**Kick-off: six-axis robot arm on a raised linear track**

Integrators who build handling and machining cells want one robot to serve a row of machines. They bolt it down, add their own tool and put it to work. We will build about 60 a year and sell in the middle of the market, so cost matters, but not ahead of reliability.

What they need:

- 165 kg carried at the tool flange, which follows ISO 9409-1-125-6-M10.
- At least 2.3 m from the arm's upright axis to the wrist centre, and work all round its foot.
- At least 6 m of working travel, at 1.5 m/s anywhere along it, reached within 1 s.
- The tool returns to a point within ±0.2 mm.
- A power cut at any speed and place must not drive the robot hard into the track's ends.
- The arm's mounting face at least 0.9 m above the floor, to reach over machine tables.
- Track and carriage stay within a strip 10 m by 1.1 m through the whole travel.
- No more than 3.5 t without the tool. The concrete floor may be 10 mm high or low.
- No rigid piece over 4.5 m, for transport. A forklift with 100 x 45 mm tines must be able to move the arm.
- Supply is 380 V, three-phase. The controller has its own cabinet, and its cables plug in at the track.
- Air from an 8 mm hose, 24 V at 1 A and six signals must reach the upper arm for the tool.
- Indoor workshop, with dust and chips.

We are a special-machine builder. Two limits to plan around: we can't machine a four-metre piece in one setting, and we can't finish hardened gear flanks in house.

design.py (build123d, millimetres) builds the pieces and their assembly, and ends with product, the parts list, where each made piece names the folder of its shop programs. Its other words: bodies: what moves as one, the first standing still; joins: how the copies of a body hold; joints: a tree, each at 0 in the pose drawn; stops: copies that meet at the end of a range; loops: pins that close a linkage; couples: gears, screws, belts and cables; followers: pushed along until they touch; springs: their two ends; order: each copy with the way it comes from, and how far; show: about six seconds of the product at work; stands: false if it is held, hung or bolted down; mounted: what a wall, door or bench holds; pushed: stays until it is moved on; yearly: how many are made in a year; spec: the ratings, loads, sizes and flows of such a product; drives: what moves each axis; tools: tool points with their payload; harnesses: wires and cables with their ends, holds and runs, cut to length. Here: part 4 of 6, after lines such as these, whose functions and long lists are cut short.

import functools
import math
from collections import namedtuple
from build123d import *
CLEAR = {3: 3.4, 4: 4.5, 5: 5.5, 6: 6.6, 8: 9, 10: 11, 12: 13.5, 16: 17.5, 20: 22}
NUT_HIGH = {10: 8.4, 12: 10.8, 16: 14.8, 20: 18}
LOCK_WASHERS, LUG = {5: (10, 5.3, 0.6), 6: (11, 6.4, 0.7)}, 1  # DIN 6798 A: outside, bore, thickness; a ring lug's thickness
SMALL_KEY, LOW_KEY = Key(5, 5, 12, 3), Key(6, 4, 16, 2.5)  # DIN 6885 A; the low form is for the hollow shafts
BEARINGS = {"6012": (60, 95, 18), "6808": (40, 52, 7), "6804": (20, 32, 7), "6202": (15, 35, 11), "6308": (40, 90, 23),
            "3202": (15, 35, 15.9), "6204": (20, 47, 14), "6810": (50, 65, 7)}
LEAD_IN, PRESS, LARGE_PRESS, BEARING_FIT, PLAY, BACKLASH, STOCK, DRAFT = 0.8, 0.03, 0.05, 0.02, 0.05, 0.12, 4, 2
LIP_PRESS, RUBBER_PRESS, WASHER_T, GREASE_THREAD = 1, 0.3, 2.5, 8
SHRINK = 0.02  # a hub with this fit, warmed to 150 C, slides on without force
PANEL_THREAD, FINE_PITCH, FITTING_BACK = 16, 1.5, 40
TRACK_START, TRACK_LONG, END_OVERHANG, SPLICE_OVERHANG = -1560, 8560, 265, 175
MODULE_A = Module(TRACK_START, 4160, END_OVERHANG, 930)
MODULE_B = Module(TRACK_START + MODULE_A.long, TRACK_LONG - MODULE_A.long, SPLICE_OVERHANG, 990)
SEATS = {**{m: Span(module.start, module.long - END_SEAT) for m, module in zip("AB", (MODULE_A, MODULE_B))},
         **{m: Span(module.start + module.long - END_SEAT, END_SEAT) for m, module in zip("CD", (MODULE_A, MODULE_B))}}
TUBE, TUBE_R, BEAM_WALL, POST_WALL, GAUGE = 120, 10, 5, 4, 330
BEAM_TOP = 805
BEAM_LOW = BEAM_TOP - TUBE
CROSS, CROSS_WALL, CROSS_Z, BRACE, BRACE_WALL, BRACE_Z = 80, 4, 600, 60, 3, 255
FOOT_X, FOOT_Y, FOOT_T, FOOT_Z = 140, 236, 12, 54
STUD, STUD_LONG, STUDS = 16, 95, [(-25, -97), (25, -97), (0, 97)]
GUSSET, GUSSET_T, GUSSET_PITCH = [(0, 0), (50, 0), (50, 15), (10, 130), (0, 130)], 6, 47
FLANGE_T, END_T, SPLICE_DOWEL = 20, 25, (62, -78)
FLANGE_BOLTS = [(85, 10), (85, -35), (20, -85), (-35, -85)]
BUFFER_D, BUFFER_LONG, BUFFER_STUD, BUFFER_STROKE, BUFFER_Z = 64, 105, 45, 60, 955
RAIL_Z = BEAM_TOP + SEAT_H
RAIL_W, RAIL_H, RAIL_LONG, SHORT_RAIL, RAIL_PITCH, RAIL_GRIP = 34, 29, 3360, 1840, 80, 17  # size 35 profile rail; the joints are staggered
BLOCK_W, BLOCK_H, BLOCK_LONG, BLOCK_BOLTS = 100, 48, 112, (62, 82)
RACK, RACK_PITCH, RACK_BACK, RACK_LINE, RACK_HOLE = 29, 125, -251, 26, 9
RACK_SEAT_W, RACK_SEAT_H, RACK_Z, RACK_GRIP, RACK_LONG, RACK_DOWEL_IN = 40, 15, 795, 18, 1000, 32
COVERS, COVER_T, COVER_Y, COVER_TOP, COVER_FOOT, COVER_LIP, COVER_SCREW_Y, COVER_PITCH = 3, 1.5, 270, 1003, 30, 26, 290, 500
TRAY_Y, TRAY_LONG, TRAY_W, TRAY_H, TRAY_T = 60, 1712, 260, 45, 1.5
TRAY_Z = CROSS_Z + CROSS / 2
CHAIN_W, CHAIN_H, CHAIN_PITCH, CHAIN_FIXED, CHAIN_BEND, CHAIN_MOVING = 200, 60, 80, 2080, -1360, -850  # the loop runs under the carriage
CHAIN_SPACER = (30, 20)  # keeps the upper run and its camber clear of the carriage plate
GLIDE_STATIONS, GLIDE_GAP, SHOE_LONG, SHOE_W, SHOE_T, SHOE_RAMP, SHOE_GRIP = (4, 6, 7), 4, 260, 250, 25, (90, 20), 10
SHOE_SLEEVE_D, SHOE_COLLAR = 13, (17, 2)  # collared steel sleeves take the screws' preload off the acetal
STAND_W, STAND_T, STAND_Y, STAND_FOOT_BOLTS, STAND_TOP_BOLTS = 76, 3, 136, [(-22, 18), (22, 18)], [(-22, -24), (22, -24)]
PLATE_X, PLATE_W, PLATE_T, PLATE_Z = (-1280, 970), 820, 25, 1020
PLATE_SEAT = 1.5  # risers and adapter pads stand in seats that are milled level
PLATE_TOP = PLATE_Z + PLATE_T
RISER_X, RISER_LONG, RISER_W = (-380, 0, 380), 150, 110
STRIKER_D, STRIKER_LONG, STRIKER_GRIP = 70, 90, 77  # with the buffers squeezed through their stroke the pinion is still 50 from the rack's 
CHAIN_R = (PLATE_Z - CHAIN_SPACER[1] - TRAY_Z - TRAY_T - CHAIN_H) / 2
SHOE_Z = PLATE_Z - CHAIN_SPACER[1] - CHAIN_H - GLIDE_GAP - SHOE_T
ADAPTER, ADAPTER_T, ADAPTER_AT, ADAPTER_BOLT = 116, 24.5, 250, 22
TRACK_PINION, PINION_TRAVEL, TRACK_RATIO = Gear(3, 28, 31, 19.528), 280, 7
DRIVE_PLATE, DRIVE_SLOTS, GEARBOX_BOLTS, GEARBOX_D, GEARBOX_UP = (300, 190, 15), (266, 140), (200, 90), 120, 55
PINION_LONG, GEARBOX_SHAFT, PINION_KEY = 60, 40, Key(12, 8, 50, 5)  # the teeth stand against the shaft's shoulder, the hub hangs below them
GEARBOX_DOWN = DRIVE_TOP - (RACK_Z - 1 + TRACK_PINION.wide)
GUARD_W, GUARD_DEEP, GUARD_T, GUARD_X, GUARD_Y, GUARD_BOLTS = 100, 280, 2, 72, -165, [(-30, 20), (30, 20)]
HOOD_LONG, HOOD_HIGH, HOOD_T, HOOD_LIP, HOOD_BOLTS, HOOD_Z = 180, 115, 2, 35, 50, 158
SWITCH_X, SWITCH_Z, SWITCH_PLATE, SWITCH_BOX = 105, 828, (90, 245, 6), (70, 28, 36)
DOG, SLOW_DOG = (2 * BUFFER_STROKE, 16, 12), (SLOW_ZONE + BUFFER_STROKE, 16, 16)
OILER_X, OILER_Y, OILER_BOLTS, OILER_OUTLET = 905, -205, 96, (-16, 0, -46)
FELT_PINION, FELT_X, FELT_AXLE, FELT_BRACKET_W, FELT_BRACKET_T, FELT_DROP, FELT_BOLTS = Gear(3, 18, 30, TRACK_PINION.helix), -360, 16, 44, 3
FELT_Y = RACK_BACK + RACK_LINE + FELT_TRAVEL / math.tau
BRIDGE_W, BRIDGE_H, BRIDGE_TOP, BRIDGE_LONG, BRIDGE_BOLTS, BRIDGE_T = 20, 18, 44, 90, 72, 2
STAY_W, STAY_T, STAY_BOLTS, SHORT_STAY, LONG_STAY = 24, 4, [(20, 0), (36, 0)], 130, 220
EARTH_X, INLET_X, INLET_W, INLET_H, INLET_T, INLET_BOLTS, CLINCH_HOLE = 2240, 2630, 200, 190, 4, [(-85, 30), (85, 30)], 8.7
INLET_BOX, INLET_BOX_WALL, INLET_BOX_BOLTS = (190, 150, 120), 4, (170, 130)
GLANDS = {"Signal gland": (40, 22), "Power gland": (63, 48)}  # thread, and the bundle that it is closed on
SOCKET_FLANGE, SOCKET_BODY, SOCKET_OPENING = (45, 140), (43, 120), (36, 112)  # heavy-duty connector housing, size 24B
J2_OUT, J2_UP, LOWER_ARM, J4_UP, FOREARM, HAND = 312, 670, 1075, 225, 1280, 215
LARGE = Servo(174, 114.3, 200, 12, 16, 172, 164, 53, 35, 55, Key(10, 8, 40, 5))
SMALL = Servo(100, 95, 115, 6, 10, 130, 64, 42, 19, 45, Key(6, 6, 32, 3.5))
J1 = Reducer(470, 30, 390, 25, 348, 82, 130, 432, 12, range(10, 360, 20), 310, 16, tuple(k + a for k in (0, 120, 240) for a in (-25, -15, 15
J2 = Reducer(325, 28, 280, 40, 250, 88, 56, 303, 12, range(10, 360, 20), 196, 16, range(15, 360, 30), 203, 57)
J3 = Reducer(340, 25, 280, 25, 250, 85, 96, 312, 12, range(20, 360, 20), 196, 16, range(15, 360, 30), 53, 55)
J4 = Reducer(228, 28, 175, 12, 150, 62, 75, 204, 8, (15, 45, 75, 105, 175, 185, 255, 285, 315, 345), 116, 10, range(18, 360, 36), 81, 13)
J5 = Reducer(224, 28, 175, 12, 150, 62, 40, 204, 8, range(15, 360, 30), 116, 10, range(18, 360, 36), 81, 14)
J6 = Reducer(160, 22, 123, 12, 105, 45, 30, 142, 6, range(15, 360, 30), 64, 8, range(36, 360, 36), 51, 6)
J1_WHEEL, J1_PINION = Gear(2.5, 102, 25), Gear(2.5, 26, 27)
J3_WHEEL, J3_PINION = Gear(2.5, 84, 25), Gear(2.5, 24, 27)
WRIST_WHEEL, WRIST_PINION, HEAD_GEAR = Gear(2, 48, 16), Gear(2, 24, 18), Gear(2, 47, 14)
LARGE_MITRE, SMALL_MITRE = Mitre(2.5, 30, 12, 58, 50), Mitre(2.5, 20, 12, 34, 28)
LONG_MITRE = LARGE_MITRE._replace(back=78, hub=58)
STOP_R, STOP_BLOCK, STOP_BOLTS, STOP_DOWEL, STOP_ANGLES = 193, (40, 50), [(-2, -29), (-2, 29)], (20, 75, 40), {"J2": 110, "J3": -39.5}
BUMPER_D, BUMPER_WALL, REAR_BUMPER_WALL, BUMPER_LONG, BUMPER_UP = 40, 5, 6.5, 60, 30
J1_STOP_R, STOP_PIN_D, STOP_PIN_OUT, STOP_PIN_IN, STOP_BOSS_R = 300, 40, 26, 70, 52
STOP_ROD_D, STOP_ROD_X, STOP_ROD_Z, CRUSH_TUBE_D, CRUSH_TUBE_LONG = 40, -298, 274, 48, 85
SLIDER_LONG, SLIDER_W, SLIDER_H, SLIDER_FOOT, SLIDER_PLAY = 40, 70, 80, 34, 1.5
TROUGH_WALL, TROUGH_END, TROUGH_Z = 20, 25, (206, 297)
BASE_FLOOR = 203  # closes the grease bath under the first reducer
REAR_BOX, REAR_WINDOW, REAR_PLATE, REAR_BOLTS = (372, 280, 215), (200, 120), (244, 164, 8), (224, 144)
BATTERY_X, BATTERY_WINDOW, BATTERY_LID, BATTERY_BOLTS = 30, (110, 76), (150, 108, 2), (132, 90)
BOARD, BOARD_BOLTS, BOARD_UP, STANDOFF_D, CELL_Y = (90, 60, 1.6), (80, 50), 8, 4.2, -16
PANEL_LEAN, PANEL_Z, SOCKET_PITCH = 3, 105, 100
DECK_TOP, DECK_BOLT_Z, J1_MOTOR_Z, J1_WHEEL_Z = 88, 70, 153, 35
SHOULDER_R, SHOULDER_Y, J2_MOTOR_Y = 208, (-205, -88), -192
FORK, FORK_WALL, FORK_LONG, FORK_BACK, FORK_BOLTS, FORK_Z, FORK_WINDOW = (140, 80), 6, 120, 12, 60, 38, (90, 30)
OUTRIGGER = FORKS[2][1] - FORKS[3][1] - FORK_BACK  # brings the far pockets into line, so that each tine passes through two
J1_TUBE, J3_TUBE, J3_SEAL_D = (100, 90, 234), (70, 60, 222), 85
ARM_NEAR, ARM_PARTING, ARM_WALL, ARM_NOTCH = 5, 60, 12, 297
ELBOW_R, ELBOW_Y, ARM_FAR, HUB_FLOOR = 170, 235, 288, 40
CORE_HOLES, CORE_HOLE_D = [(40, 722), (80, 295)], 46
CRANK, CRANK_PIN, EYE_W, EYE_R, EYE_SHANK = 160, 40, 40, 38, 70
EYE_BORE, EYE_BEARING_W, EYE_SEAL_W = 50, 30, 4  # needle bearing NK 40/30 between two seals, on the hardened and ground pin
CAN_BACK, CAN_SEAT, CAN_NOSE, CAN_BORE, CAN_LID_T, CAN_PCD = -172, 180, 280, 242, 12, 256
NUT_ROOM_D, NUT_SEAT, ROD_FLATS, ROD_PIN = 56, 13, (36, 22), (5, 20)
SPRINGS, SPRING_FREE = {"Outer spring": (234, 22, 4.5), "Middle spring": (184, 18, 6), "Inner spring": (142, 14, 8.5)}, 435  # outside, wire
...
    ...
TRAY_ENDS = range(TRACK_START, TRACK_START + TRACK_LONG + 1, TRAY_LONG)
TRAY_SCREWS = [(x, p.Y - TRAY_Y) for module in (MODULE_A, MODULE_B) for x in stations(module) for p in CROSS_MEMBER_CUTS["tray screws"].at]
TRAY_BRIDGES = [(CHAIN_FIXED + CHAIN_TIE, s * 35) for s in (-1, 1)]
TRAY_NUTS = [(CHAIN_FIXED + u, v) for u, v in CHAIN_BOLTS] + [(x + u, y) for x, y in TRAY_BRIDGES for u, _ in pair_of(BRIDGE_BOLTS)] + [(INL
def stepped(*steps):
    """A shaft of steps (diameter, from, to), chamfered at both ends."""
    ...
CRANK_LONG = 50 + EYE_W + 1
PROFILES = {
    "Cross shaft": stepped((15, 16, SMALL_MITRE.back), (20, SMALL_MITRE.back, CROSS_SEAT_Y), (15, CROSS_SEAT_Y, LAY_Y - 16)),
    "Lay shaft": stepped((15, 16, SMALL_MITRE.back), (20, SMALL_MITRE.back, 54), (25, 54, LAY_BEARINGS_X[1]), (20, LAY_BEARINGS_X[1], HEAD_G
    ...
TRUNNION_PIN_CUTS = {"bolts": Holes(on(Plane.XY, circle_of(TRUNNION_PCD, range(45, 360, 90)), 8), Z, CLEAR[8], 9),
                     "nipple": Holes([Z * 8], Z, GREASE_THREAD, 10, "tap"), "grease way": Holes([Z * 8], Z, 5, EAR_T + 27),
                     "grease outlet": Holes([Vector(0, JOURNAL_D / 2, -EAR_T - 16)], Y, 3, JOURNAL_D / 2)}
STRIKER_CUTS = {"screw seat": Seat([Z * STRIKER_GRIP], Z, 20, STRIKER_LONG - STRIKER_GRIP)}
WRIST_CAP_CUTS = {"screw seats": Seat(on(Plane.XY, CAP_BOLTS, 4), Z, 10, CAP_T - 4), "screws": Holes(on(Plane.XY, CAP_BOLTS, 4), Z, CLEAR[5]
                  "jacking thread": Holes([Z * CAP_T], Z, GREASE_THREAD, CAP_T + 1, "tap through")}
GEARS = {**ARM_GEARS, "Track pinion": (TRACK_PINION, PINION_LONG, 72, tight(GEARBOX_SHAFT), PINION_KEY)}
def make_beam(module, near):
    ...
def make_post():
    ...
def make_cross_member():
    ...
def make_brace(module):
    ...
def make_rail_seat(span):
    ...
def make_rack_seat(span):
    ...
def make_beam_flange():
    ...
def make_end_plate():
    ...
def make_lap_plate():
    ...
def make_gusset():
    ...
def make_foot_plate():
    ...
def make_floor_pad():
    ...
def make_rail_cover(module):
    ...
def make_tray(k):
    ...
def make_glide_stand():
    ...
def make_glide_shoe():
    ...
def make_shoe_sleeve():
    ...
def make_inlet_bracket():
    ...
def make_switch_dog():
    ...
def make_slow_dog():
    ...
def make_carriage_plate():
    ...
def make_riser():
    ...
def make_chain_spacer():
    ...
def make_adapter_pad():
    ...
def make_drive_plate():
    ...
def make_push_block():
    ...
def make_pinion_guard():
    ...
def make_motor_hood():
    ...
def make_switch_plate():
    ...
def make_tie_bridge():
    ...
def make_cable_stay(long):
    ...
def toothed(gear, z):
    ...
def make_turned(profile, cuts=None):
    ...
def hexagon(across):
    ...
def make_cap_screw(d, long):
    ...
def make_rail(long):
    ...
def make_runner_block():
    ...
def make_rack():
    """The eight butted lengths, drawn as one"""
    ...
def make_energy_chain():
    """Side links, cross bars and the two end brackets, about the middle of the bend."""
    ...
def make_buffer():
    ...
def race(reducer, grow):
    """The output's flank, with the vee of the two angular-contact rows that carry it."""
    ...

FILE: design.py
def make_reducer_case(reducer):
    r, pilot, top = reducer.d / 2, reducer.pilot / 2 - PLAY, reducer.out_z - 7
    flank = race(reducer, PLAY)
    with BuildPart() as case:
        turned([*flank, (flank[0][0], top - 7), (reducer.out_d / 2 + 6, top - 7), (reducer.out_d / 2 + 6, top), (pilot, top), (pilot, reducer.flange),
                (r - 1, reducer.flange), (r, reducer.flange - 1), (r, 0), (pilot, 0), (pilot, 1 - reducer.back), (pilot - 1, -reducer.back)])
        pierce(circle_of(reducer.pcd, reducer.angles), CLEAR[reducer.screw])
    return case.part


def make_lip_seal(shaft, d, z0, z1):
    r, b = d / 2, shaft / 2
    return make_turned([(r, z0), (r, z1), (b + 1, z1), (b + PLAY, z0 + 1.5), (b + 1, z0), (b + 2, z0), (b + 2.5, z1 - 2), (r - 2, z1 - 2), (r - 2, z0)])


def make_shaft_seal(shaft, d, wide):
    return make_lip_seal(shaft - LIP_PRESS, d + RUBBER_PRESS, 0, wide)


def make_sealing_cap():
    """A rubber-covered cup, drawn without its steel core"""
    r = (BEARINGS["6810"][1] + RUBBER_PRESS) / 2
    return make_turned([*sleeve(2 * r, 0, 0, 8, 0.5)[:-1], (0, 6.6), (r - 1.4, 6.6), (r - 1.4, 0)])


def make_reducer_seal(reducer):
    return make_lip_seal(reducer.out_d, reducer.out_d + 12, reducer.out_z - 14, reducer.out_z - 7)


def make_reducer_output(reducer):
    flank, b = race(reducer, 0), reducer.bore / 2
    with BuildPart() as output:
        turned([*flank, (flank[0][0], reducer.out_z - 1), (flank[0][0] - 1, reducer.out_z), (b, reducer.out_z),
                (b, 30), (b + 8, 30), (b + 8, 5), (b, 5), (b, -reducer.back)])
        machine(output_cuts(reducer))
    return output.part


def eccentric(reducer, bore, z0, z1):
    turned(sleeve(reducer.bore - 2 * PLAY, bore, z0, z1))
    turned(sleeve(reducer.bore + 16 - 2 * PLAY, bore, 5 + PLAY, 30 - PLAY))


def make_centre_gear(reducer, gear, z, tube):
    with BuildPart() as wheel:
        slab(teeth_sketch(gear), gear.wide, Plane.XY.offset(z))
        eccentric(reducer, 0, min(z, 14 - reducer.back), max(z, reducer.out_z - 10))
        pierce([(0, 0)], tube + 6)
    return wheel.part


def keyed_socket(bore, key, z0, z1):
    turned([(0, z0), (bore / 2 + 1, z0), (bore / 2, z0 + 1), (bore / 2, z1), (0, z1)], mode=CUT)
    keyway(bore, key, z0, z1)


def make_input_sleeve():
    """The fourth reducer's hollow input; the nose seal runs on its tail."""
    shaft, tail = SHAFTS["J4"], NOSE_WALL - FOREARM_LONG - 12
    with BuildPart() as piece:
        eccentric(J4, shaft.bore, 0, J4.out_z - 6)
        turned(sleeve(J4.bore - 2 * PLAY, shaft.bore, tail, 4, 2))
        keyed_socket(tight(shaft.nose), LOW_KEY, tail, shaft.front - J4_X)
    return piece.part


def make_input_gear():
    """The second reducer's input gear, which goes in and out with the motor; drawn without its teeth"""
    tail = J2_MOTOR_Y + PINION_SEAT - J2_FACE.origin.Y
    with BuildPart() as gear:
        turned(sleeve(J2.bore - 2 * PLAY, 0, tail, J2.out_z - 6, 2))
        keyed_socket(LARGE.shaft - SHRINK, LARGE.key, tail, tail + LARGE.shaft_long - PINION_SEAT + 1)
    return gear.part


def make_input_shaft(reducer, tip, shoulder):
    with BuildPart() as shaft:
        eccentric(reducer, 0, shoulder, reducer.out_z - 6)
        turned(sleeve(20, 0, tip, 0, LEAD_IN))
        key_shape(SMALL_KEY, key_plane(20, SMALL_KEY, tip + 9))
    return shaft.part


def make_mitre_gear(mitre, shaft, key=None):
    """The apex of its pitch cone is the origin; a tooth and the keyway lie on +x."""
    m, r, bore = mitre.module, mitre.module * mitre.teeth / 2, tight(shaft)
    cone = r * math.sqrt(2)
    small = 1 - mitre.wide / cone
    edge = lambda h, f=1: (f * (r + h / math.sqrt(2)), f * (-r + h / math.sqrt(2)))
    heel, toe = edge(-1.6 * m), edge(-1.6 * m, small)
    flank = [(0.42 * m, -1.25 * m), (0.6 * m + 0.08, -0.6 * m), (math.pi * m / 4 + 0.1, 0), (1.34 * m + 0.1, 1.2 * m)]
    gap = flank + [(-u, h) for u, h in flank[::-1]]
    with BuildPart() as cutter:
        loft([Face(Wire.make_polygon([(edge(h, f)[0], f * u, edge(h, f)[1]) for u, h in gap])) for f in (small - 0.05, 1.05)], ruled=True)
    with BuildPart() as gear:
        turned([(bore / 2, -mitre.back), (mitre.hub / 2 - 3.5, -mitre.back), (mitre.hub / 2, 1 - mitre.back), (mitre.hub / 2, heel[1]), heel, edge(m), edge(m, small), toe, (bore / 2, toe[1])])
        with PolarLocations(0, mitre.teeth, 180 / mitre.teeth):
            add(cutter.part, mode=CUT)
        if key:
            keyway(bore, key, -mitre.back, 0)
    return gear.part


def make_bevel_pinion():
    """Its toe is bored for the J6 shaft's front bearing."""
    shaft, (_, seat, wide) = SHAFTS["J5"], BEARINGS["6202"]
    with BuildPart() as pinion:
        add(make_mitre_gear(LONG_MITRE, shaft.bore + 1))
        keyed_socket(tight(shaft.nose), LOW_KEY, -LONG_MITRE.back, shaft.front + 0.5)
        turned(sleeve(seat + BEARING_FIT / 2, 0, -SMALL_MITRE.back - wide, 0), mode=CUT)
    return pinion.part


def gearbox_output_profile(grow=0):
    z, r = -GEARBOX_DOWN, GEARBOX_SHAFT / 2
    return [(0, z - PINION_LONG + 1), (r - 1, z - PINION_LONG + 1), (r, z - PINION_LONG + 2), (r, z), (27.5 + grow, z), (27.5 + grow, -90 - grow), (46 + grow, -90 - grow), (46 + grow, -40 + grow), (0, -40 + grow)]


def gearbox_input_profile(grow=0):
    return [(0, -39.9 - grow), (14 + grow, -39.9 - grow), (14 + grow, -20 - grow), (34 + grow, -20 - grow), (34 + grow, grow), (27 + grow, grow), (27 + grow, GEARBOX_UP - 8), (0, GEARBOX_UP - 8)]


def make_gearbox_case():
    with BuildPart() as case:
        turned([(0, 2 - GEARBOX_DOWN), (54, 2 - GEARBOX_DOWN, 3), (54, -125), (GEARBOX_D / 2 - PLAY / 2, -110), (GEARBOX_D / 2 - PLAY / 2, 0), (0, 0)])
        slab(centred(GEARBOX_BOLTS[0] + 26, 140, 10), 12)
        slab(centred(LARGE.square, LARGE.square, 18), GEARBOX_UP - 12, Plane.XY.offset(12))
        turned(gearbox_output_profile(PLAY), mode=CUT)
        turned(gearbox_input_profile(PLAY * 1.2), mode=CUT)
        turned(sleeve(LARGE.spigot, 0, GEARBOX_UP - 10, GEARBOX_UP), mode=CUT)
        pierce(grid_of(*GEARBOX_BOLTS), CLEAR[10])
        machine(GEARBOX_CUTS)
    return case.part


def make_gearbox_output():
    with BuildPart() as shaft:
        turned(gearbox_output_profile())
        key_shape(PINION_KEY, key_plane(GEARBOX_SHAFT, PINION_KEY, -GEARBOX_DOWN - PINION_LONG / 2))
        machine(GEARBOX_SHAFT_CUTS)
    return shaft.part


def make_gearbox_input():
    with BuildPart() as hub:
        turned(gearbox_input_profile())
        turned(sleeve(LARGE.shaft, 0, -2, GEARBOX_UP), mode=CUT)
        keyway(LARGE.shaft, LARGE.key, -2, GEARBOX_UP)
    return hub.part


def make_lubricator():
    x, _, z = OILER_OUTLET
    with BuildPart() as oiler:
        slab(centred(116, 70, 8), 4)
        slab(centred(76, 70, 10), 70, edge=6)
        turned([(0, 70), (32, 70), (32, 125), (42, 125), (42, 150, 5), (16, 155), (14, 190, 5), (0, 190)])
        turned([(0, z - 8), (7, z - 8, 2), (7, 0), (0, 0)])
        turned(sleeve(11, 0, 0, -x), facing(Z * z, -X))
        pierce(pair_of(OILER_BOLTS), CLEAR[6])
    return oiler.part


def make_felt_pinion():
    with BuildPart() as pinion:
        toothed(FELT_PINION, 0)
        pierce([(0, 0)], FELT_AXLE)
    return pinion.part


def make_felt_axle():
    """z = 0 is its shoulder on the bracket; the oil goes down its middle and out through a cross hole."""
    low = RACK_Z - PLATE_Z + FELT_DROP + FELT_BRACKET_T / 2
    with BuildPart() as axle:
        turned(stepped((30, low - 3, low), (FELT_AXLE - PLAY, low, 0), (10, 0, 16), (8, 16, 26)))
        turned(sleeve(3, 0, low / 2 - 3, 26), mode=CUT)
        pierce([(0, low / 2)], 2, Plane.XZ)
    return axle.part


def make_position_switch():
    with BuildPart() as switch:
        slab(centred(SWITCH_BOX[0], SWITCH_BOX[2], 3), SWITCH_BOX[1])
        machine(SWITCH_CUTS)
    return switch.part


def barbs(bore):
    """Three barbed ribs, as they sit squeezed in their bore."""
    r = bore / 2 + PRESS
    return [corner for z in (-12, -8, -4) for corner in ((r - 0.8, z), (r, z + 1.5), (r, z + 3), (r - 0.8, z + 3))] + [(r - 0.8, 0)]


def make_edge_bush(tube):
    r = tube[1] / 2
    return make_turned([(r - 2, -12), *barbs(2 * r), (r + 8, 0), (r + 8, 3), (r - 2, 3, 2.5)])


def make_core_plug():
    r = CORE_HOLE_D / 2
    return make_turned([(0, 0), (r - 3, 0), (r - 3, -12), *barbs(2 * r), (r + 2, 0), (r + 2, 2, 1), (0, 2)])


def make_socket():
    with BuildPart() as socket:
        slab(centred(*SOCKET_FLANGE, 4), 4)
        slab(centred(*SOCKET_BODY, 4), 24)
        slab(centred(SOCKET_OPENING[0] - 2, SOCKET_OPENING[1] - 2, 3), 12, Plane.XY.offset(-12))
        pierce(SOCKET_BOLTS, CLEAR[4])
    return socket.part


def make_inlet_box():
    """Its gasketed rim lies on the back of the inlet bracket, which is its lid."""
    (u, v, deep), wall = INLET_BOX, INLET_BOX_WALL
    with BuildSketch() as room:
        RectangleRounded(u - 2 * wall, v - 2 * wall, 4)
        with Locations(*grid_of(u, v)):
            RectangleRounded(32, 32, 6, mode=CUT)
    with BuildPart() as box:
        slab(centred(u, v, 8), deep, edge=3)
        slab(room.face(), deep - wall, mode=CUT)
        machine(INLET_BOX_CUTS)
    return box.part


def make_gland(name):
    """Its seal has a hole for each cable; it is drawn with one for the bundle"""
    thread, bundle = GLANDS[name]
    with BuildPart() as gland:
        turned([(0, -10), (thread / 2, -10), (thread / 2, 30, 6), (0, 30)])
        slab(hexagon(thread + 5), 6)
        slab(hexagon(thread + 3), 12, Plane.XY.offset(10))
        pierce([(0, 0)], bundle)
    return gland.part


def make_panel_fitting(front, bore):
    """An air union or a tool socket, screwed into its panel."""
    with BuildPart() as fitting:
        turned(stepped((13, -FITTING_BACK, -10), (PANEL_THREAD, -10, 0), (front, 0, 16)))
        slab(hexagon(19), 4)
        turned(sleeve(8, 0, 16 - bore, 16), mode=CUT)
    return fitting.part


def make_dowel(d, long):
    return make_turned(sleeve(d, 0, 0, long, d / 10))


# ======== Places of the copies ========
def at_each(frame, holes, lift=0):
    return [frame * facing(p + holes.out * lift, holes.out).location for p in holes.at]


def over(frame, points, z=0):
    return [frame * Pos(u, v, z) for u, v in points]


def seen(frame, plane, turn=0, z=0):
    return frame * plane.location * Pos(0, 0, z) * Rot(0, 0, turn)


def beam_end(x, side):
    """A plate across a beam, its x toward the middle of the track."""
    return facing((x, side * GAUGE, BEAM_TOP - TUBE / 2), X * -side, Y * -side).location


def outward(side):
    return Rot(0, 0, 90 + 90 * side)


def case_screws(frame, reducer):
    return over(frame, circle_of(reducer.pcd, reducer.angles), reducer.flange)


def motor_screws(frame, servo):
    return over(frame * FLIP, circle_of(servo.pcd, range(45, 360, 90)), servo.flange)


def tube_mouths(frame, tube):
    return [frame * Pos(0, 0, 4), frame * Pos(0, 0, -tube[2]) * FLIP]


def along_forearm(x):
    return seen(ELBOW, facing((x, 0, J4_UP), X))


FLIP, SIDES, MODULES, HERE = Rot(180, 0, 0), (-1, 1), {"A": MODULE_A, "B": MODULE_B}, Pos(0, 0, 0)
TRACK_END = TRACK_START + TRACK_LONG
LEG_X = stations(MODULE_A) + stations(MODULE_B)
LEGS = [Pos(x, s * GAUGE, 0) * outward(s) for x in LEG_X for s in SIDES]
BEAMS = {(m, s): Pos(middle(module), s * GAUGE, BEAM_TOP - TUBE / 2) * outward(s) for m, module in MODULES.items() for s in SIDES}
FLANGE_POINTS = [(beam_end(0, s) * Pos(u, v, 0)).position for s in SIDES for u, v in FLANGE_BOLTS]
ENDS = [(TRACK_START, -X), (TRACK_END, X)]
TRAY = Pos(0, TRAY_Y, TRAY_Z + TRAY_T)
SHOES = [Pos(LEG_X[k], TRAY_Y, SHOE_Z) for k in GLIDE_STATIONS]
STANDS = [Pos(LEG_X[k], TRAY_Y + s * STAND_Y, TRAY_Z) * outward(-s) for k in GLIDE_STATIONS for s in SIDES]
INLET = TRAY * Pos(INLET_X, 0, 0) * Rot(0, 0, -90)
PLATE = Pos(0, 0, PLATE_Z)
SWITCH = facing((SWITCH_X, -PLATE_W / 2, PLATE_Z + PLATE_T / 2), -Y).location
SWITCH_DROP = SWITCH_Z - PLATE_Z - PLATE_T / 2
PINION_TURN = Rot(0, 0, -90 - 360 * math.tan(math.radians(TRACK_PINION.helix)) / PINION_TRAVEL)
FELT = Pos(FELT_X, FELT_Y, PLATE_Z - FELT_DROP - FELT_BRACKET_T / 2)
INLET_BOX_AT = seen(INLET, INLET_FACE, z=-INLET_T) * FLIP
PINION_END = DRIVE * Pos(0, 0, -GEARBOX_DOWN - PINION_LONG) * FLIP
REAR, BATTERY = seen(BASE, REAR_FACE), seen(BASE, BATTERY_FACE)
BOARD_AT = BATTERY * Pos(0, 0, BATTERY_LID[2] - BOARD_UP) * FLIP
EYE = seen(BALANCER, facing(Z * EYE_Z, X, Z))
CROSS_SHAFT = seen(WRIST, facing((0, 0, 0), Y), 180 / SMALL_MITRE.teeth)
LAY_SHAFT, CAP = seen(WRIST, LAY_FACE), seen(WRIST, facing(Y * CHEEK_Y, -Y))
REDUCERS = {"J1": J1, "J2": J2, "J3": J3, "J4": J4, "J5": J5, "J6": J6}
CASES = {"J1": seen(BASE, J1_FACE), "J2": seen(TURRET, J2_FACE), "J3": seen(ELBOW, J3_FACE),
         "J4": seen(WRIST, J4_FACE), "J5": seen(WRIST, J5_FACE), "J6": seen(WRIST, J6_FACE)}
OUTPUTS = {**CASES, "J2": seen(ARM, HUB_FACE, z=-J2.out_z), "J3": seen(ARM, DISC_FACE, z=-J3.out_z)}
MOTORS = {"Track": seen(DRIVE, TRACK_MOTOR), "J1": seen(TURRET, J1_MOTOR), "J2": seen(TURRET, J2_MOTOR), "J3": seen(ELBOW, J3_MOTOR),
          **{j: seen(ELBOW, plane) for j, plane in WRIST_MOTORS.items()}}
SERVOS = {j: SMALL if j in WRIST_MOTORS else LARGE for j in MOTORS}
ROTORS = {**MOTORS,  # each stands with a gap of its pinion on a tooth of its wheel
          "J1": seen(TURRET, facing(J1_MOTOR.origin, -Z, Y), 180 / J1_PINION.teeth),
          "J3": seen(ELBOW, facing(J3_MOTOR.origin, Y, -J3_AIM), 180 / J3_PINION.teeth),
          **{j: seen(ELBOW, facing(WRIST_MOTORS[j].origin, X), a + 180 + (180 + a * WRIST_WHEEL.teeth) / WRIST_PINION.teeth) for j, a in WRIST_MOTOR_ANGLES.items()}}
BRIDGES = {"frame": over(TRAY, TRAY_BRIDGES), "carriage": [seen(PLATE, p) for p in PLATE_BRIDGES],
           "turret": [seen(TURRET, p) for p in DECK_BRIDGES], "lower arm": [seen(ARM, p) for p in ARM_BRIDGE_FACES], "hose": [seen(PLATE, p) for p in HOSE_BRIDGES]}
STAYS = [seen(REAR, BASE_STAY), seen(ELBOW, ELBOW_STAY), seen(TURRET, DECK_STAY)]
EARTHS = [*at_each(BEAMS["A", -1], EARTH_HOLE), *at_each(REAR, CONNECTOR_PLATE_CUTS["earth screw"]), *at_each(ARM, LOWER_ARM_CUTS["earth screw"])]
POCKETS = [seen(TURRET, p, z=FORK_BACK + (FORK_BACK + OUTRIGGER) * (p is FORK_FACES[-1])) for p in FORK_FACES]
STOPS = [seen(TURRET, STOP_FACES["J2"]), seen(ELBOW, STOP_FACES["J3"])]
CUPS = {"J2": ["Bumper-1", "Rear bumper-1"], "J3": ["Bumper-2", "Bumper-3"]}  # at the upper and the lower end of the range
AIR_OUTLET, TOOL_SOCKET = at_each(ELBOW, ELBOW_CUTS["service ports"])
# Grease nipples and plugs: body and place
ROOM_FRAMES = [("turret", TURRET)] * 2 + [("elbow", ELBOW)] * 2 + [("elbow", along_forearm(GEAR_CASE_X)), ("wrist", WRIST)] + [("head", WRIST)] * 2
NIPPLES, PLUGS = ([(body, seen(frame, ports[k])) for (body, frame), ports in zip(ROOM_FRAMES, GREASE_PORTS.values())] for k in (0, 1))
NIPPLES += [("turret", p) for face in EAR_FACES for p in at_each(seen(TURRET, face), TRUNNION_PIN_CUTS["nipple"])] + [("balancer rod", *at_each(EYE, ROD_EYE_CUTS["nipple"]))]
PLUGS += [("carriage", seen(BASE, DRAIN)), ("head", CAP * Pos(0, 0, CAP_T))]
# Ball bearings: number, places, and the bodies of the inner and the outer ring
RACES = {"J4 shaft": ("6012", [along_forearm(GEAR_CASE_X + WEB_Z)], "J4 shaft", "elbow"),
         "J5 shaft": ("6808", [along_forearm(WHEEL_X["J4"])], "J5 shaft", "J4 shaft"),
         "J6 shaft": ("6804", [along_forearm(WHEEL_X["J5"])], "J6 shaft", "J5 shaft"),
         "Mitre": ("6202", [along_forearm(FOREARM - SMALL_MITRE.back - BEARINGS["6202"][2])], "J6 shaft", "J5 shaft"),
         "Neck": ("6308", [along_forearm(FOREARM + NECK_BEARING_X)], "J5 shaft", "wrist"),
         "Cross": ("3202", [CROSS_SHAFT * Pos(0, 0, CROSS_SEAT_Y)], "cross shaft", "wrist"),
         "Head": ("6810", [CROSS_SHAFT * Pos(0, 0, BARREL_END - BEARINGS["6810"][2])], "wrist", "head"),
         "Lay": ("6204", [LAY_SHAFT * Pos(0, 0, x) for x in LAY_BEARINGS_X], "lay shaft", "head")}

AT = {
    **{f"{side} beam {m}": [BEAMS[m, s]] for m in MODULES for side, s in (("Near", -1), ("Far", 1))},
    **{f"Rail seat {ms[0]}": [Pos(middle(SEATS[m]), s * GAUGE, BEAM_TOP) * outward(s) for m in ms for s in SIDES] for ms in ("A", "B", "CD")},
    **{f"Rack seat {m}": [Pos(middle(span), TUBE / 2 - GAUGE, RACK_Z)] for m, span in SEATS.items()},
    **{f"Brace {m}": [Pos(x + module.pitch / 2, s * GAUGE, BRACE_Z) for x in stations(module)[:-1] for s in SIDES] for m, module in MODULES.items()},
    **{f"Rail cover {m}": [BEAMS[m, s] * Pos(i * module.long / COVERS, GAUGE - COVER_SCREW_Y, TUBE / 2) for s in SIDES for i in (-1, 0, 1)] for m, module in MODULES.items()},
    "Post": [leg * Pos(0, 0, FOOT_Z + FOOT_T) for leg in LEGS],
    "Cross member": [Pos(x, 0, CROSS_Z) for x in LEG_X] + [Pos(x, 0, BRACE_Z) * FLIP for x in LEG_X],
    "Lap plate": [seen(leg, facing((0, -TUBE / 2, BEAM_LOW), -Y)) for leg in LEGS],
    "Foot plate": [leg * Pos(0, 0, FOOT_Z) for leg in LEGS],
    "Gusset": [seen(leg, facing((k * GUSSET_PITCH, -TUBE / 2, FOOT_Z + FOOT_T), -X, -Y)) for leg in LEGS for k in (-1, 0, 1)],
    "Floor pad": LEGS,
    "Levelling stud": [p for leg in LEGS for p in over(leg, STUDS, STUD_LONG)],
    "Levelling nut": [p for leg in LEGS for p in over(leg, STUDS, FOOT_Z - NUT_HIGH[STUD])],
    "Foot nut": [p for leg in LEGS for p in over(leg, STUDS, FOOT_Z + FOOT_T)],
    "Beam flange": [beam_end(middle(module) + e * (module.long - FLANGE_T) / 2, s) for module in MODULES.values() for s in SIDES for e in SIDES],
    "End plate": [beam_end(x + out.X * END_T / 2, s) for x, out in ENDS for s in SIDES],
    "Splice nut": [facing(p + X * (MODULE_B.start + FLANGE_T), X).location for p in FLANGE_POINTS],
    "End nut": [facing(p + X * x - out * FLANGE_T, -out).location for x, out in ENDS for p in FLANGE_POINTS],
    "Buffer": [facing((x, s * GAUGE, BUFFER_Z), -out).location for x, out in ENDS for s in SIDES],
    "Buffer nut": [facing((x + out.X * END_T, s * GAUGE, BUFFER_Z), out).location for x, out in ENDS for s in SIDES],
    "Rail": [Pos(TRACK_START + SHORT_RAIL * (s > 0) + x, s * GAUGE, RAIL_Z) for s in SIDES for x in (0, RAIL_LONG)],
    "Short rail": [Pos(TRACK_END - SHORT_RAIL, -GAUGE, RAIL_Z), Pos(TRACK_START, GAUGE, RAIL_Z)],
    "Splice dowel": [beam_end(MODULE_B.start, s) * Pos(*SPLICE_DOWEL, -FLANGE_T) for s in SIDES],
    "Rack dowel": [Pos(TRACK_START + x, RACK_BACK + RACK_HOLE, RACK_Z - 12) for x in RACK_DOWELS],
    "Rack": [Pos(TRACK_START, RACK_BACK, RACK_Z)],
    "Energy chain": [TRAY * Pos(CHAIN_BEND, 0, CHAIN_H / 2 + CHAIN_R)],
    **{f"Tray {m}": [Pos((a + b) / 2, TRAY_Y, TRAY_Z)] for m, a, b in zip("ABCDE", TRAY_ENDS, TRAY_ENDS[1:])},
    "Tray nut": [p * FLIP for p in over(TRAY, TRAY_NUTS, -TRAY_T)],
    "Glide stand": STANDS,
    "Stand nut": [p * FLIP for stand in STANDS for p in over(stand, STAND_TOP_BOLTS, SHOE_Z - TRAY_Z - STAND_T)],
    "Glide shoe": SHOES,
    "Shoe sleeve": [p for shoe in SHOES for p in at_each(shoe, SHOE_CUTS["screws"])],
    "Earth lock washer": EARTHS,
    "Inlet bracket": [INLET],

    **{f"Inlet {kind} socket": [place] for kind, place in zip(("signal", "power"), over(seen(INLET, INLET_FACE), pair_of(SOCKET_PITCH)))},
    "Inlet box": [INLET_BOX_AT],
    **{name: at_each(INLET_BOX_AT, INLET_BOX_CUTS[name]) for name in GLANDS},
    "Switch dog": [Pos(x, DOG_Y, BEAM_TOP + SLOW_DOG[2]) for x in DOG_X.values()],
    "Slow dog": [Pos(x, DOG_Y, BEAM_TOP) * outward(s) for x, s in zip(DOG_X.values(), SIDES)],
    "Tie bridge": [p * Rot(0, 0, 90) for places in BRIDGES.values() for p in places],
    "Cable stay": [STAYS[0] * Rot(0, 0, -90)],
    "Long stay": [p * Rot(0, 0, -90) for p in STAYS[1:]],

    "Runner block": over(HERE, RISERS, RAIL_Z),
    "Riser": over(HERE, RISERS, RAIL_Z + BLOCK_H),
    "Riser dowel": at_each(PLATE, CARRIAGE_CUTS["riser dowels"], -15),
    "Striker": [facing((RISER_X[0] - RISER_LONG / 2, s * GAUGE, BUFFER_Z), -X).location for s in SIDES],
    "Chain spacer": [Pos(CHAIN_MOVING + CHAIN_BOLTS[0][0], TRAY_Y, PLATE_Z - CHAIN_SPACER[1])],
    "Base dowel": over(BASE, BASE_DOWELS, -ADAPTER_T - 17),
    "Carriage plate": [PLATE],
    "Adapter pad": [Pos(x, y, PLATE_TOP - PLATE_SEAT) * Rot(0, 0, 90 * (x * y < 0)) for x, y in CORNERS],
    "Drive plate": [DRIVE],
    "Drive washer": over(DRIVE, grid_of(*DRIVE_SLOTS)),
    "Pinion guard": [seen(PLATE, p) for p in GUARD_FACES],
    "Push block": [PLATE * Pos(PUSH_AT)],
    "Push nut": at_each(PLATE * Pos(PUSH_AT), PUSH_BLOCK_CUTS["push screw"]),
    "Gearbox case": [DRIVE],
    "Gearbox output": [DRIVE * PINION_TURN],
    "Gearbox input": [DRIVE * Rot(0, 0, 180)],
    "Track pinion": [DRIVE * PINION_TURN * Pos(0, 0, -GEARBOX_DOWN - PINION_LONG)],
    "Pinion washer": [PINION_END],
    "Motor hood": [DRIVE * Pos(0, 0, GEARBOX_UP + HOOD_Z)],
    "Hood lock washer": [p for holes in HOOD_THREADS.values() for p in at_each(MOTORS["Track"], holes, HOOD_T)],
    "Switch plate": [SWITCH],
    "Position switch": [SWITCH * Pos(0, SWITCH_DROP, 0) * FLIP],
    "Lubricator": [Pos(OILER_X, OILER_Y, PLATE_TOP)],
    "Felt bracket": [seen(PLATE, FELT_FACE)],
    "Felt axle": [FELT],
    "Felt nut": [FELT * Pos(0, 0, FELT_BRACKET_T)],
    "Felt pinion": [Pos(FELT_X, FELT_Y, RACK_Z) * Rot(0, 0, -90)],

    "Base": [BASE],
    "Connector plate": [REAR],
    **{f"Base {kind} socket": [place] for kind, place in zip(("signal", "power"), over(REAR, pair_of(SOCKET_PITCH), REAR_PLATE[2]))},
    "Panel lock washer": at_each(BASE, BASE_CUTS["rear screws"], REAR_PLATE[2]),
    "Battery lid": [BATTERY],
    "Standoff": over(BOARD_AT, grid_of(*BOARD_BOLTS), -BOARD_UP),
    "Battery board": [BOARD_AT],
    "Turret": [TURRET],
    "Fork plate": [p * Pos(0, 0, -FORK_BACK) for p in POCKETS] + [seen(TURRET, FORK_FACES[-1])],
    "Fork pocket": POCKETS,
    "Fork outrigger": [seen(TURRET, FORK_FACES[-1], z=FORK_BACK)],
    **{name: [seen(BASE, STOP_ROD)] for name in ("Stop slider", "Stop rod")},
    "Slider bush": [seen(BASE, STOP_ROD, z=-SLIDER_LONG / 2)],
    "Crush tube": [seen(BASE, end, z=-TROUGH_END - CRUSH_TUBE_LONG - PLAY / 2) for end in TROUGH_ENDS],
    "Stop pin": [TURRET * Pos(J1_STOP_R, 0, 0)],
    "Stop dowel": [block * Pos(0, 0, -STOP_DOWEL[2]) for block in STOPS],
    "Stop block": STOPS,
    "Bumper": [seen(STOPS[0], BUMPER_FACES[0]), *(seen(STOPS[1], face) for face in BUMPER_FACES)],
    "Rear bumper": [seen(STOPS[0], BUMPER_FACES[1])],
    "Air union": [*at_each(INLET, INLET_CUTS["air union"]), *at_each(REAR, CONNECTOR_PLATE_CUTS["air union"]), AIR_OUTLET],
    "Tool socket": [TOOL_SOCKET],
    "J1 cable tube": [TURRET * Pos(0, 0, DECK_TOP)],
    "J1 tube seal": [BASE * Pos(0, 0, BASE_FLOOR) * FLIP],
    "Edge bush": tube_mouths(TURRET * Pos(0, 0, DECK_TOP), J1_TUBE),
    "Small edge bush": tube_mouths(seen(ARM, DISC_FACE, z=ARM_FAR - ELBOW_Y), J3_TUBE),
    "Lower arm": [ARM],
    "Core plug": at_each(ARM, LOWER_ARM_CUTS["core holes"], ARM_WALL + 1),
    "J3 cable tube": at_each(ARM, LOWER_ARM_CUTS["disc face"]),
    "Balancer can": [BALANCER],
    "Balancer lid": [BALANCER * Pos(0, 0, CAN_BACK) * FLIP],
    "Rod bush": [BALANCER * Pos(0, 0, CAN_NOSE - 50)],
    "Trunnion bush": [seen(BALANCER, facing(X * s * 122.5, X * s)) for s in SIDES],
    "Trunnion pin": [seen(TURRET, p) for p in EAR_FACES],
    **{name: [BALANCER * Pos(0, 0, PISTON_Z)] for name in ("Balancer rod", "Spring plate", *SPRINGS)},
    "Rod nut": [BALANCER * Pos(0, 0, PISTON_Z + NUT_SEAT) * FLIP],
    "Rod eye": [EYE],
    "Rod pin": at_each(EYE, ROD_EYE_CUTS["cross pin"], -EYE_W),
    "Eye bush": [EYE * Pos(0, 0, -EYE_BEARING_W / 2)],
    "Eye seal": [seen(EYE, facing(Z * s * (EYE_W / 2 - EYE_SEAL_W), Z * s)) for s in SIDES],
    "Crank pin": at_each(ARM, LOWER_ARM_CUTS["crank bore"]),
    "Elbow housing": [ELBOW],
    "J3 tube seal": at_each(ELBOW, ELBOW_CUTS["seal seat"]),
    "Motor cover": [ELBOW],
    "Forearm": [along_forearm(GEAR_CASE_X)],
    "Nose seal": [along_forearm(GEAR_CASE_X + NOSE_WALL) * FLIP],
    **{name: [WRIST] for name in ("Wrist housing", "Wrist head", "Gear case")},
    "Grease nipple": [p for _, p in NIPPLES],
    "Grease plug": [p for _, p in PLUGS],
    "Forearm washer": at_each(ELBOW, ELBOW_CUTS["bell screws"], BELL_FLANGE),
    "Case dowel": at_each(WRIST, WRIST_HEAD_CUTS["case dowels"], -30),
    "Wrist cap": [CAP],
    "Tool flange": [CASES["J6"] * Pos(0, 0, J6.out_z)],
    "Dowel": [OUTPUTS[j] * Pos(r.out_pcd / 2, 0, r.out_z - 10) for j, r in REDUCERS.items()] + at_each(ELBOW, ELBOW_CUTS["bell dowel"], -10),

    **{f"{j} {part}": [place] for j, place in MOTORS.items() for part in ("stator", "encoder")},
    **{f"{j} rotor": [place] for j, place in ROTORS.items()},
    **{f"{j} pinion": [ROTORS[j] * Pos(0, 0, PINION_SEAT)] for j in ("J1", "J3", "J4", "J5", "J6")},
    **{f"{j} reducer {part}": [place] for j, place in CASES.items() for part in ("case", "seal", "input")},
    **{f"{j} reducer output": [place] for j, place in OUTPUTS.items()},
    "J1 reducer input": [CASES["J1"] * Rot(0, 0, -90)],
    "J2 reducer input": [CASES["J2"] * Rot(0, 0, 90)],
    "J5 reducer input": [CASES["J5"] * Rot(0, 0, -180 / LARGE_MITRE.teeth)],
    **{f"{j} shaft": [along_forearm(x)] for j, x in WHEEL_X.items()},
    **{f"{j} wheel": [along_forearm(x + GEARS[f"{j} wheel"][1]) * FLIP] for j, x in WHEEL_X.items()},
    **{f"{j} key": [seen(along_forearm(x), seat) for seat in shaft_keys(j)[1]] for j, x in WHEEL_X.items()},
    **{f"{name} bearing {ring}": places for name, (_, places, *_) in RACES.items() for ring in ("inner", "outer")},
    "Bearing spacer": [seen(WRIST, NECK_FACE)],
    "Bevel spacer": [along_forearm(FOREARM + NECK_BEARING_X + BEARINGS["6308"][2])],
    "J6 shim": [along_forearm(WHEEL_X["J5"] - SHIM_T)],
    "Rear stub": [along_forearm(WHEEL_X["J6"])],
    "Front stub": [along_forearm(FOREARM + SHAFTS["J6"].front) * FLIP],
    "J5 bevel pinion": [along_forearm(FOREARM)],
    "J5 bevel wheel": [seen(WRIST, facing((0, 0, 0), Y), 180 / LARGE_MITRE.teeth)],
    "J6 bevel gear": [along_forearm(FOREARM), CROSS_SHAFT * FLIP, CROSS_SHAFT * Pos(0, 0, LAY_Y), LAY_SHAFT * FLIP],
    "Cross shaft": [CROSS_SHAFT],
    "Cross key": [seen(CROSS_SHAFT, seat) for seat in CROSS_KEYS],
    "Lay shaft": [LAY_SHAFT],
    "Lay key": [seen(LAY_SHAFT, seat) for seat in LAY_KEYS],
    "Head gear": [LAY_SHAFT * Pos(0, 0, LAY_FLOOR + 1), along_forearm(FOREARM + HEAD_GEAR_X + GEARS["Head gear"][1]) * FLIP],
    "Keeper washer": at_each(WRIST, GEAR_CASE_CUTS["keeper screws"]),
    "Head seal": at_each(WRIST, GEAR_CASE_CUTS["seal seat"]),
    "Sealing cap": at_each(WRIST, GEAR_CASE_CUTS["outer face"], -8)}

# Socket cap screws of class 12.9, set with threadlocker: size, length, body, places
SCREWS = {
    "Rail screw": (8, 30, "frame", [p for m in "ABC" for seat in AT[f"Rail seat {m}"] for p in at_each(seat, rail_seat_cuts(SEATS[m])["rail screws"], RAIL_GRIP)]),
    "Rack screw": (8, 30, "frame", [p for m, span in SEATS.items() for p in at_each(AT[f"Rack seat {m}"][0], rack_seat_cuts(span)["rack screws"], RACK_GRIP)]),
    "Splice bolt": (16, 60, "frame", [facing(p + X * (MODULE_B.start - FLANGE_T), -X).location for p in FLANGE_POINTS]),
    "End bolt": (16, 65, "frame", [facing(p + X * x + out * END_T, out).location for x, out in ENDS for p in FLANGE_POINTS]),
    "Rail cover screw": (5, 8, "frame", [cover * Pos(k * COVER_PITCH, 0, COVER_T) for m in MODULES for cover in AT[f"Rail cover {m}"] for k in (-1, 0, 1)]),
    "Tray screw": (4, 6, "frame", over(TRAY, TRAY_SCREWS)),
    "Stand screw": (4, 10, "frame", [p for stand in STANDS for p in over(stand, STAND_FOOT_BOLTS, STAND_T)]),
    "Shoe screw": (6, 20, "frame", [p for shoe in SHOES for p in at_each(shoe, SHOE_CUTS["screws"], SHOE_COLLAR[1])]),
    "Dog screw": (5, 35, "frame", [p for dog in AT["Switch dog"] for p in at_each(dog, DOG_CUTS["bolts"])]),
    "Slow dog screw": (5, 25, "frame", [p for dog in AT["Slow dog"] for p in at_each(dog, SLOW_DOG_CUTS["bolts"])[2:]]),
    "Inlet box screw": (5, 16, "frame", at_each(INLET_BOX_AT, INLET_BOX_CUTS["screws"], INLET_T)),
    "Earth screw": (5, 8, "frame", [EARTHS[0] * Pos(0, 0, LOCK_WASHERS[5][2] + LUG)]),
    "Inlet screw": (6, 10, "frame", over(INLET, INLET_BOLTS, INLET_T)),
    "Inlet socket screw": (4, 8, "frame", [p for socket in AT["Inlet signal socket"] + AT["Inlet power socket"] for p in over(socket, SOCKET_BOLTS, 4)]),
    **{f"{body.capitalize()} bridge screw": (6, 12, body.replace("hose", "carriage"), [p for bridge in places for p in over(bridge, pair_of(BRIDGE_BOLTS), BRIDGE_T)]) for body, places in BRIDGES.items()},
    "Fixed chain screw": (6, 10, "frame", over(TRAY * Pos(CHAIN_FIXED, 0, 0), CHAIN_BOLTS, 4)),
    "Moving chain screw": (6, 35, "carriage", at_each(PLATE, CARRIAGE_CUTS["chain screws"], CHAIN_SPACER[1] + 4)),
    "Striker screw": (12, 100, "carriage", [p * Pos(0, 0, STRIKER_GRIP) for p in AT["Striker"]]),
    "Felt bracket screw": (6, 12, "carriage", at_each(PLATE, CARRIAGE_CUTS["felt bracket screws"], FELT_BRACKET_T)),
    "Riser screw": (10, 180, "carriage", at_each(PLATE, CARRIAGE_CUTS["riser bolts"])),
    "Drive plate screw": (12, 35, "carriage", over(DRIVE, grid_of(*DRIVE_SLOTS), WASHER_T)),
    "Guard screw": (6, 12, "carriage", at_each(PLATE, CARRIAGE_CUTS["guard screws"], GUARD_T)),
    "Gearbox screw": (10, 25, "carriage", over(DRIVE, grid_of(*GEARBOX_BOLTS), 12)),
    "Push block screw": (8, 35, "carriage", at_each(PLATE * Pos(PUSH_AT), PUSH_BLOCK_CUTS["bolts"])),
    "Push screw": (10, 40, "carriage", at_each(PLATE * Pos(PUSH_AT), PUSH_BLOCK_CUTS["push screw"], 10)),
    "Pinion screw": (12, 25, "pinion", [PINION_END * Pos(0, 0, 6)]),
    "Hood screw": (6, 12, "carriage", [p * Pos(0, 0, LOCK_WASHERS[6][2]) for p in AT["Hood lock washer"]]),
    "Switch plate screw": (6, 16, "carriage", over(SWITCH, pair_of(60), SWITCH_PLATE[2])),
    "Switch screw": (6, 16, "carriage", over(SWITCH, pair_of(50, SWITCH_DROP), SWITCH_PLATE[2])),
    "Lubricator screw": (6, 16, "carriage", at_each(PLATE, CARRIAGE_CUTS["oiler screws"], 4)),
    "Base bolt": (20, 80, "carriage", at_each(BASE, BASE_CUTS["foot bolts"])),
    "Connector plate screw": (6, 20, "carriage", at_each(BASE, BASE_CUTS["rear screws"], REAR_PLATE[2] + LOCK_WASHERS[6][2])),
    "Base socket screw": (4, 10, "carriage", [p for socket in AT["Base signal socket"] + AT["Base power socket"] for p in over(socket, SOCKET_BOLTS, 4)]),
    "Base earth screw": (5, 8, "carriage", [EARTHS[1] * Pos(0, 0, LOCK_WASHERS[5][2] + LUG)]),
    "Arm earth screw": (5, 10, "lower arm", [EARTHS[2] * Pos(0, 0, LOCK_WASHERS[5][2] + LUG)]),
    "Slider screw": (16, 55, "carriage", [seen(BASE, end) for end in TROUGH_ENDS]),
    "J1 stop screw": (12, 35, "turret", at_each(TURRET, TURRET_CUTS["J1 stop screw"])),
    **{f"{j} stop screw": (16, 80, body, at_each(block, STOP_BLOCK_CUTS["bolts"])) for j, body, block in zip(STOP_FACES, ("turret", "elbow"), STOPS)},
    **{f"{j} bumper screw": (8, 16, body, [seen(block, face, z=BUMPER_WALL) for face in BUMPER_FACES]) for j, body, block in zip(STOP_FACES, ("turret", "elbow"), STOPS)},
    "Base stay screw": (6, 12, "carriage", over(STAYS[0], STAY_BOLTS, STAY_T)),
    "Battery lid screw": (6, 12, "carriage", at_each(BASE, BASE_CUTS["battery screws"], BATTERY_LID[2])),
    "Board screw": (3, 6, "carriage", over(BOARD_AT, grid_of(*BOARD_BOLTS), BOARD[2])),
    **{f"{j} motor screw": (SERVOS[j].screw, 35 if SERVOS[j] is LARGE else 20, body, motor_screws(MOTORS[j], SERVOS[j]))
       for j, body in zip(MOTORS, ("carriage", "turret", "turret", "elbow", "elbow", "elbow", "elbow"))},
    **{f"{j} case screw": (REDUCERS[j].screw, long, body, case_screws(CASES[j], REDUCERS[j]))
       for j, long, body in zip(REDUCERS, (50, 50, 45, 45, 40, 35), ("carriage", "turret", "elbow", "elbow", "wrist", "head"))},
    "J1 output bolt": (16, 90, "turret", at_each(TURRET, TURRET_CUTS["J1 bolts"])),
    "J1 inner bolt": (16, 40, "turret", at_each(TURRET, TURRET_CUTS["J1 inner bolts"])),
    "J2 output bolt": (16, 60, "lower arm", at_each(ARM, LOWER_ARM_CUTS["J2 bolts"])),
    "J3 output bolt": (16, 60, "lower arm", at_each(ARM, LOWER_ARM_CUTS["J3 bolts"])),
    "J4 output bolt": (10, 90, "wrist", over(CASES["J4"] * FLIP, circle_of(J4.out_pcd, J4.out_angles), J4.back)),
    "J5 output bolt": (10, 35, "head", at_each(WRIST, WRIST_HEAD_CUTS["J5 bolts"])),
    "J6 output bolt": (8, 20, "flange", at_each(AT["Tool flange"][0], TOOL_FLANGE_CUTS["bolts"])),
    "Fork screw": (16, 40, "turret", [p for pocket in POCKETS[:-1] for p in over(pocket, pair_of(FORK_BOLTS), FORK_WALL)]),
    "Outrigger screw": (16, 190, "turret", over(POCKETS[-1], pair_of(FORK_BOLTS), FORK_WALL)),
    "Trunnion screw": (8, 20, "turret", [p for pin in AT["Trunnion pin"] for p in at_each(pin, TRUNNION_PIN_CUTS["bolts"])]),
    "Turret stay screw": (6, 16, "turret", over(STAYS[2], STAY_BOLTS, STAY_T)),
    "Crank screw": (12, 120, "lower arm", at_each(ARM, LOWER_ARM_CUTS["crank screw"], CRANK_LONG + 9)),
    "Balancer lid screw": (6, 25, "balancer", over(AT["Balancer lid"][0], LID_BOLTS, CAN_LID_T)),
    "Elbow stay screw": (6, 16, "elbow", over(STAYS[1], STAY_BOLTS, STAY_T)),
    "Forearm bolt": (12, 55, "elbow", at_each(ELBOW, ELBOW_CUTS["bell screws"], BELL_FLANGE + WASHER_T)),  # tightened to 35 kN, which is 110 MPa under the washer
    "Blanking screw": (6, 6, "elbow", [p for holes in (MOTOR_COVER_CUTS["side threads"], MOTOR_COVER_CUTS["rear thread"], ELBOW_CUTS["spare thread"]) for p in at_each(ELBOW, holes)]),
    "Oil hole screw": (12, 12, "balancer", at_each(BALANCER, BALANCER_CAN_CUTS["oil hole"])),
    "Pan screw": (5, 20, "head", at_each(WRIST, GEAR_CASE_CUTS["pan screws"])),
    "Motor cover screw": (6, 20, "elbow", at_each(ELBOW, ELBOW_CUTS["cover screws"], LUG_T)),
    "Gear case screw": (5, 30, "head", at_each(WRIST, WRIST_HEAD_CUTS["case bolts"])),
    "Keeper screw": (5, 10, "head", at_each(WRIST, GEAR_CASE_CUTS["keeper screws"], 1.2)),
    "Wrist cap screw": (5, 12, "head", at_each(CAP, WRIST_CAP_CUTS["screws"]))}
AT.update({name: screw[3] for name, screw in SCREWS.items()})


def copies(name, piece=None):
    piece = make_cap_screw(*SCREWS[name][:2]) if piece is None else piece
    return [STANDING * place * piece for place in AT[name]]


if __name__ == "__main__":
    assembly = Compound(children=[
        *copies("Near beam A", make_beam(MODULE_A, True)),  # Near beam A
        *copies("Far beam A", make_beam(MODULE_A, False)),  # Far beam A
        *copies("Rail seat A", make_rail_seat(SEATS["A"])),  # Rail seat A
        *copies("Rack seat A", make_rack_seat(SEATS["A"])),  # Rack seat A
        *copies("Brace A", make_brace(MODULE_A)),  # Brace A
        *copies("Rail cover A", make_rail_cover(MODULE_A)),  # Rail cover A
        *copies("Near beam B", make_beam(MODULE_B, True)),  # Near beam B
        *copies("Far beam B", make_beam(MODULE_B, False)),  # Far beam B
        *copies("Rail seat B", make_rail_seat(SEATS["B"])),  # Rail seat B
        *copies("Rack seat B", make_rack_seat(SEATS["B"])),  # Rack seat B
        *copies("Rail seat C", make_rail_seat(SEATS["C"])),  # Rail seat C
        *copies("Rack seat C", make_rack_seat(SEATS["C"])),  # Rack seat C
        *copies("Rack seat D", make_rack_seat(SEATS["D"])),  # Rack seat D
        *copies("Brace B", make_brace(MODULE_B)),  # Brace B
        *copies("Rail cover B", make_rail_cover(MODULE_B)),  # Rail cover B
        *copies("Tray A", make_tray(0)),  # Tray A
        *copies("Tray B", make_tray(1)),  # Tray B
        *copies("Tray C", make_tray(2)),  # Tray C
        *copies("Tray D", make_tray(3)),  # Tray D
        *copies("Tray E", make_tray(4)),  # Tray E
        *copies("Post", make_post()),  # Post
        *copies("Cross member", make_cross_member()),  # Cross member
        *copies("Lap plate", make_lap_plate()),  # Lap plate
        *copies("Foot plate", make_foot_plate()),  # Foot plate

        *copies("Gusset", make_gusset()),  # Gusset
        *copies("Floor pad", make_floor_pad()),  # Floor pad
        *copies("Beam flange", make_beam_flange()),  # Beam flange
        *copies("End plate", make_end_plate()),  # End plate
        *copies("Buffer", make_buffer()),  # Buffer
        *copies("Rail", make_rail(RAIL_LONG)),  # Rail
        *copies("Short rail", make_rail(SHORT_RAIL)),  # Short rail
        *copies("Rack", make_rack()),  # Rack
        *copies("Energy chain", make_energy_chain()),  # Energy chain
        *copies("Glide stand", make_glide_stand()),  # Glide stand
        *copies("Glide shoe", make_glide_shoe()),  # Glide shoe
        *copies("Shoe sleeve", make_shoe_sleeve()),  # Shoe sleeve
        *copies("Inlet bracket", make_inlet_bracket()),  # Inlet bracket
        *copies("Switch dog", make_switch_dog()),  # Switch dog
        *copies("Slow dog", make_slow_dog()),  # Slow dog
        *copies("Tie bridge", make_tie_bridge()),  # Tie bridge
        *copies("Cable stay", make_cable_stay(SHORT_STAY)),  # Cable stay
        *copies("Long stay", make_cable_stay(LONG_STAY)),  # Long stay
        *copies("Runner block", make_runner_block()),  # Runner block
        *copies("Riser", make_riser()),  # Riser
        *copies("Striker", make_turned(PROFILES["Striker"], STRIKER_CUTS)),  # Striker
        *copies("Chain spacer", make_chain_spacer()),  # Chain spacer
        *copies("Carriage plate", make_carriage_plate()),  # Carriage plate
        *copies("Adapter pad", make_adapter_pad()),  # Adapter pad
        *copies("Drive plate", make_drive_plate()),  # Drive plate
        *copies("Push block", make_push_block()),  # Push block
        *copies("Gearbox case", make_gearbox_case()),  # Gearbox case
        *copies("Gearbox output", make_gearbox_output()),  # Gearbox output
        *copies("Gearbox input", make_gearbox_input()),  # Gearbox input
        *copies("Pinion guard", make_pinion_guard()),  # Pinion guard
        *copies("Motor hood", make_motor_hood()),  # Motor hood
        *copies("Switch plate", make_switch_plate()),  # Switch plate
        *copies("Position switch", make_position_switch()),  # Position switch
        *copies("Lubricator", make_lubricator()),  # Lubricator
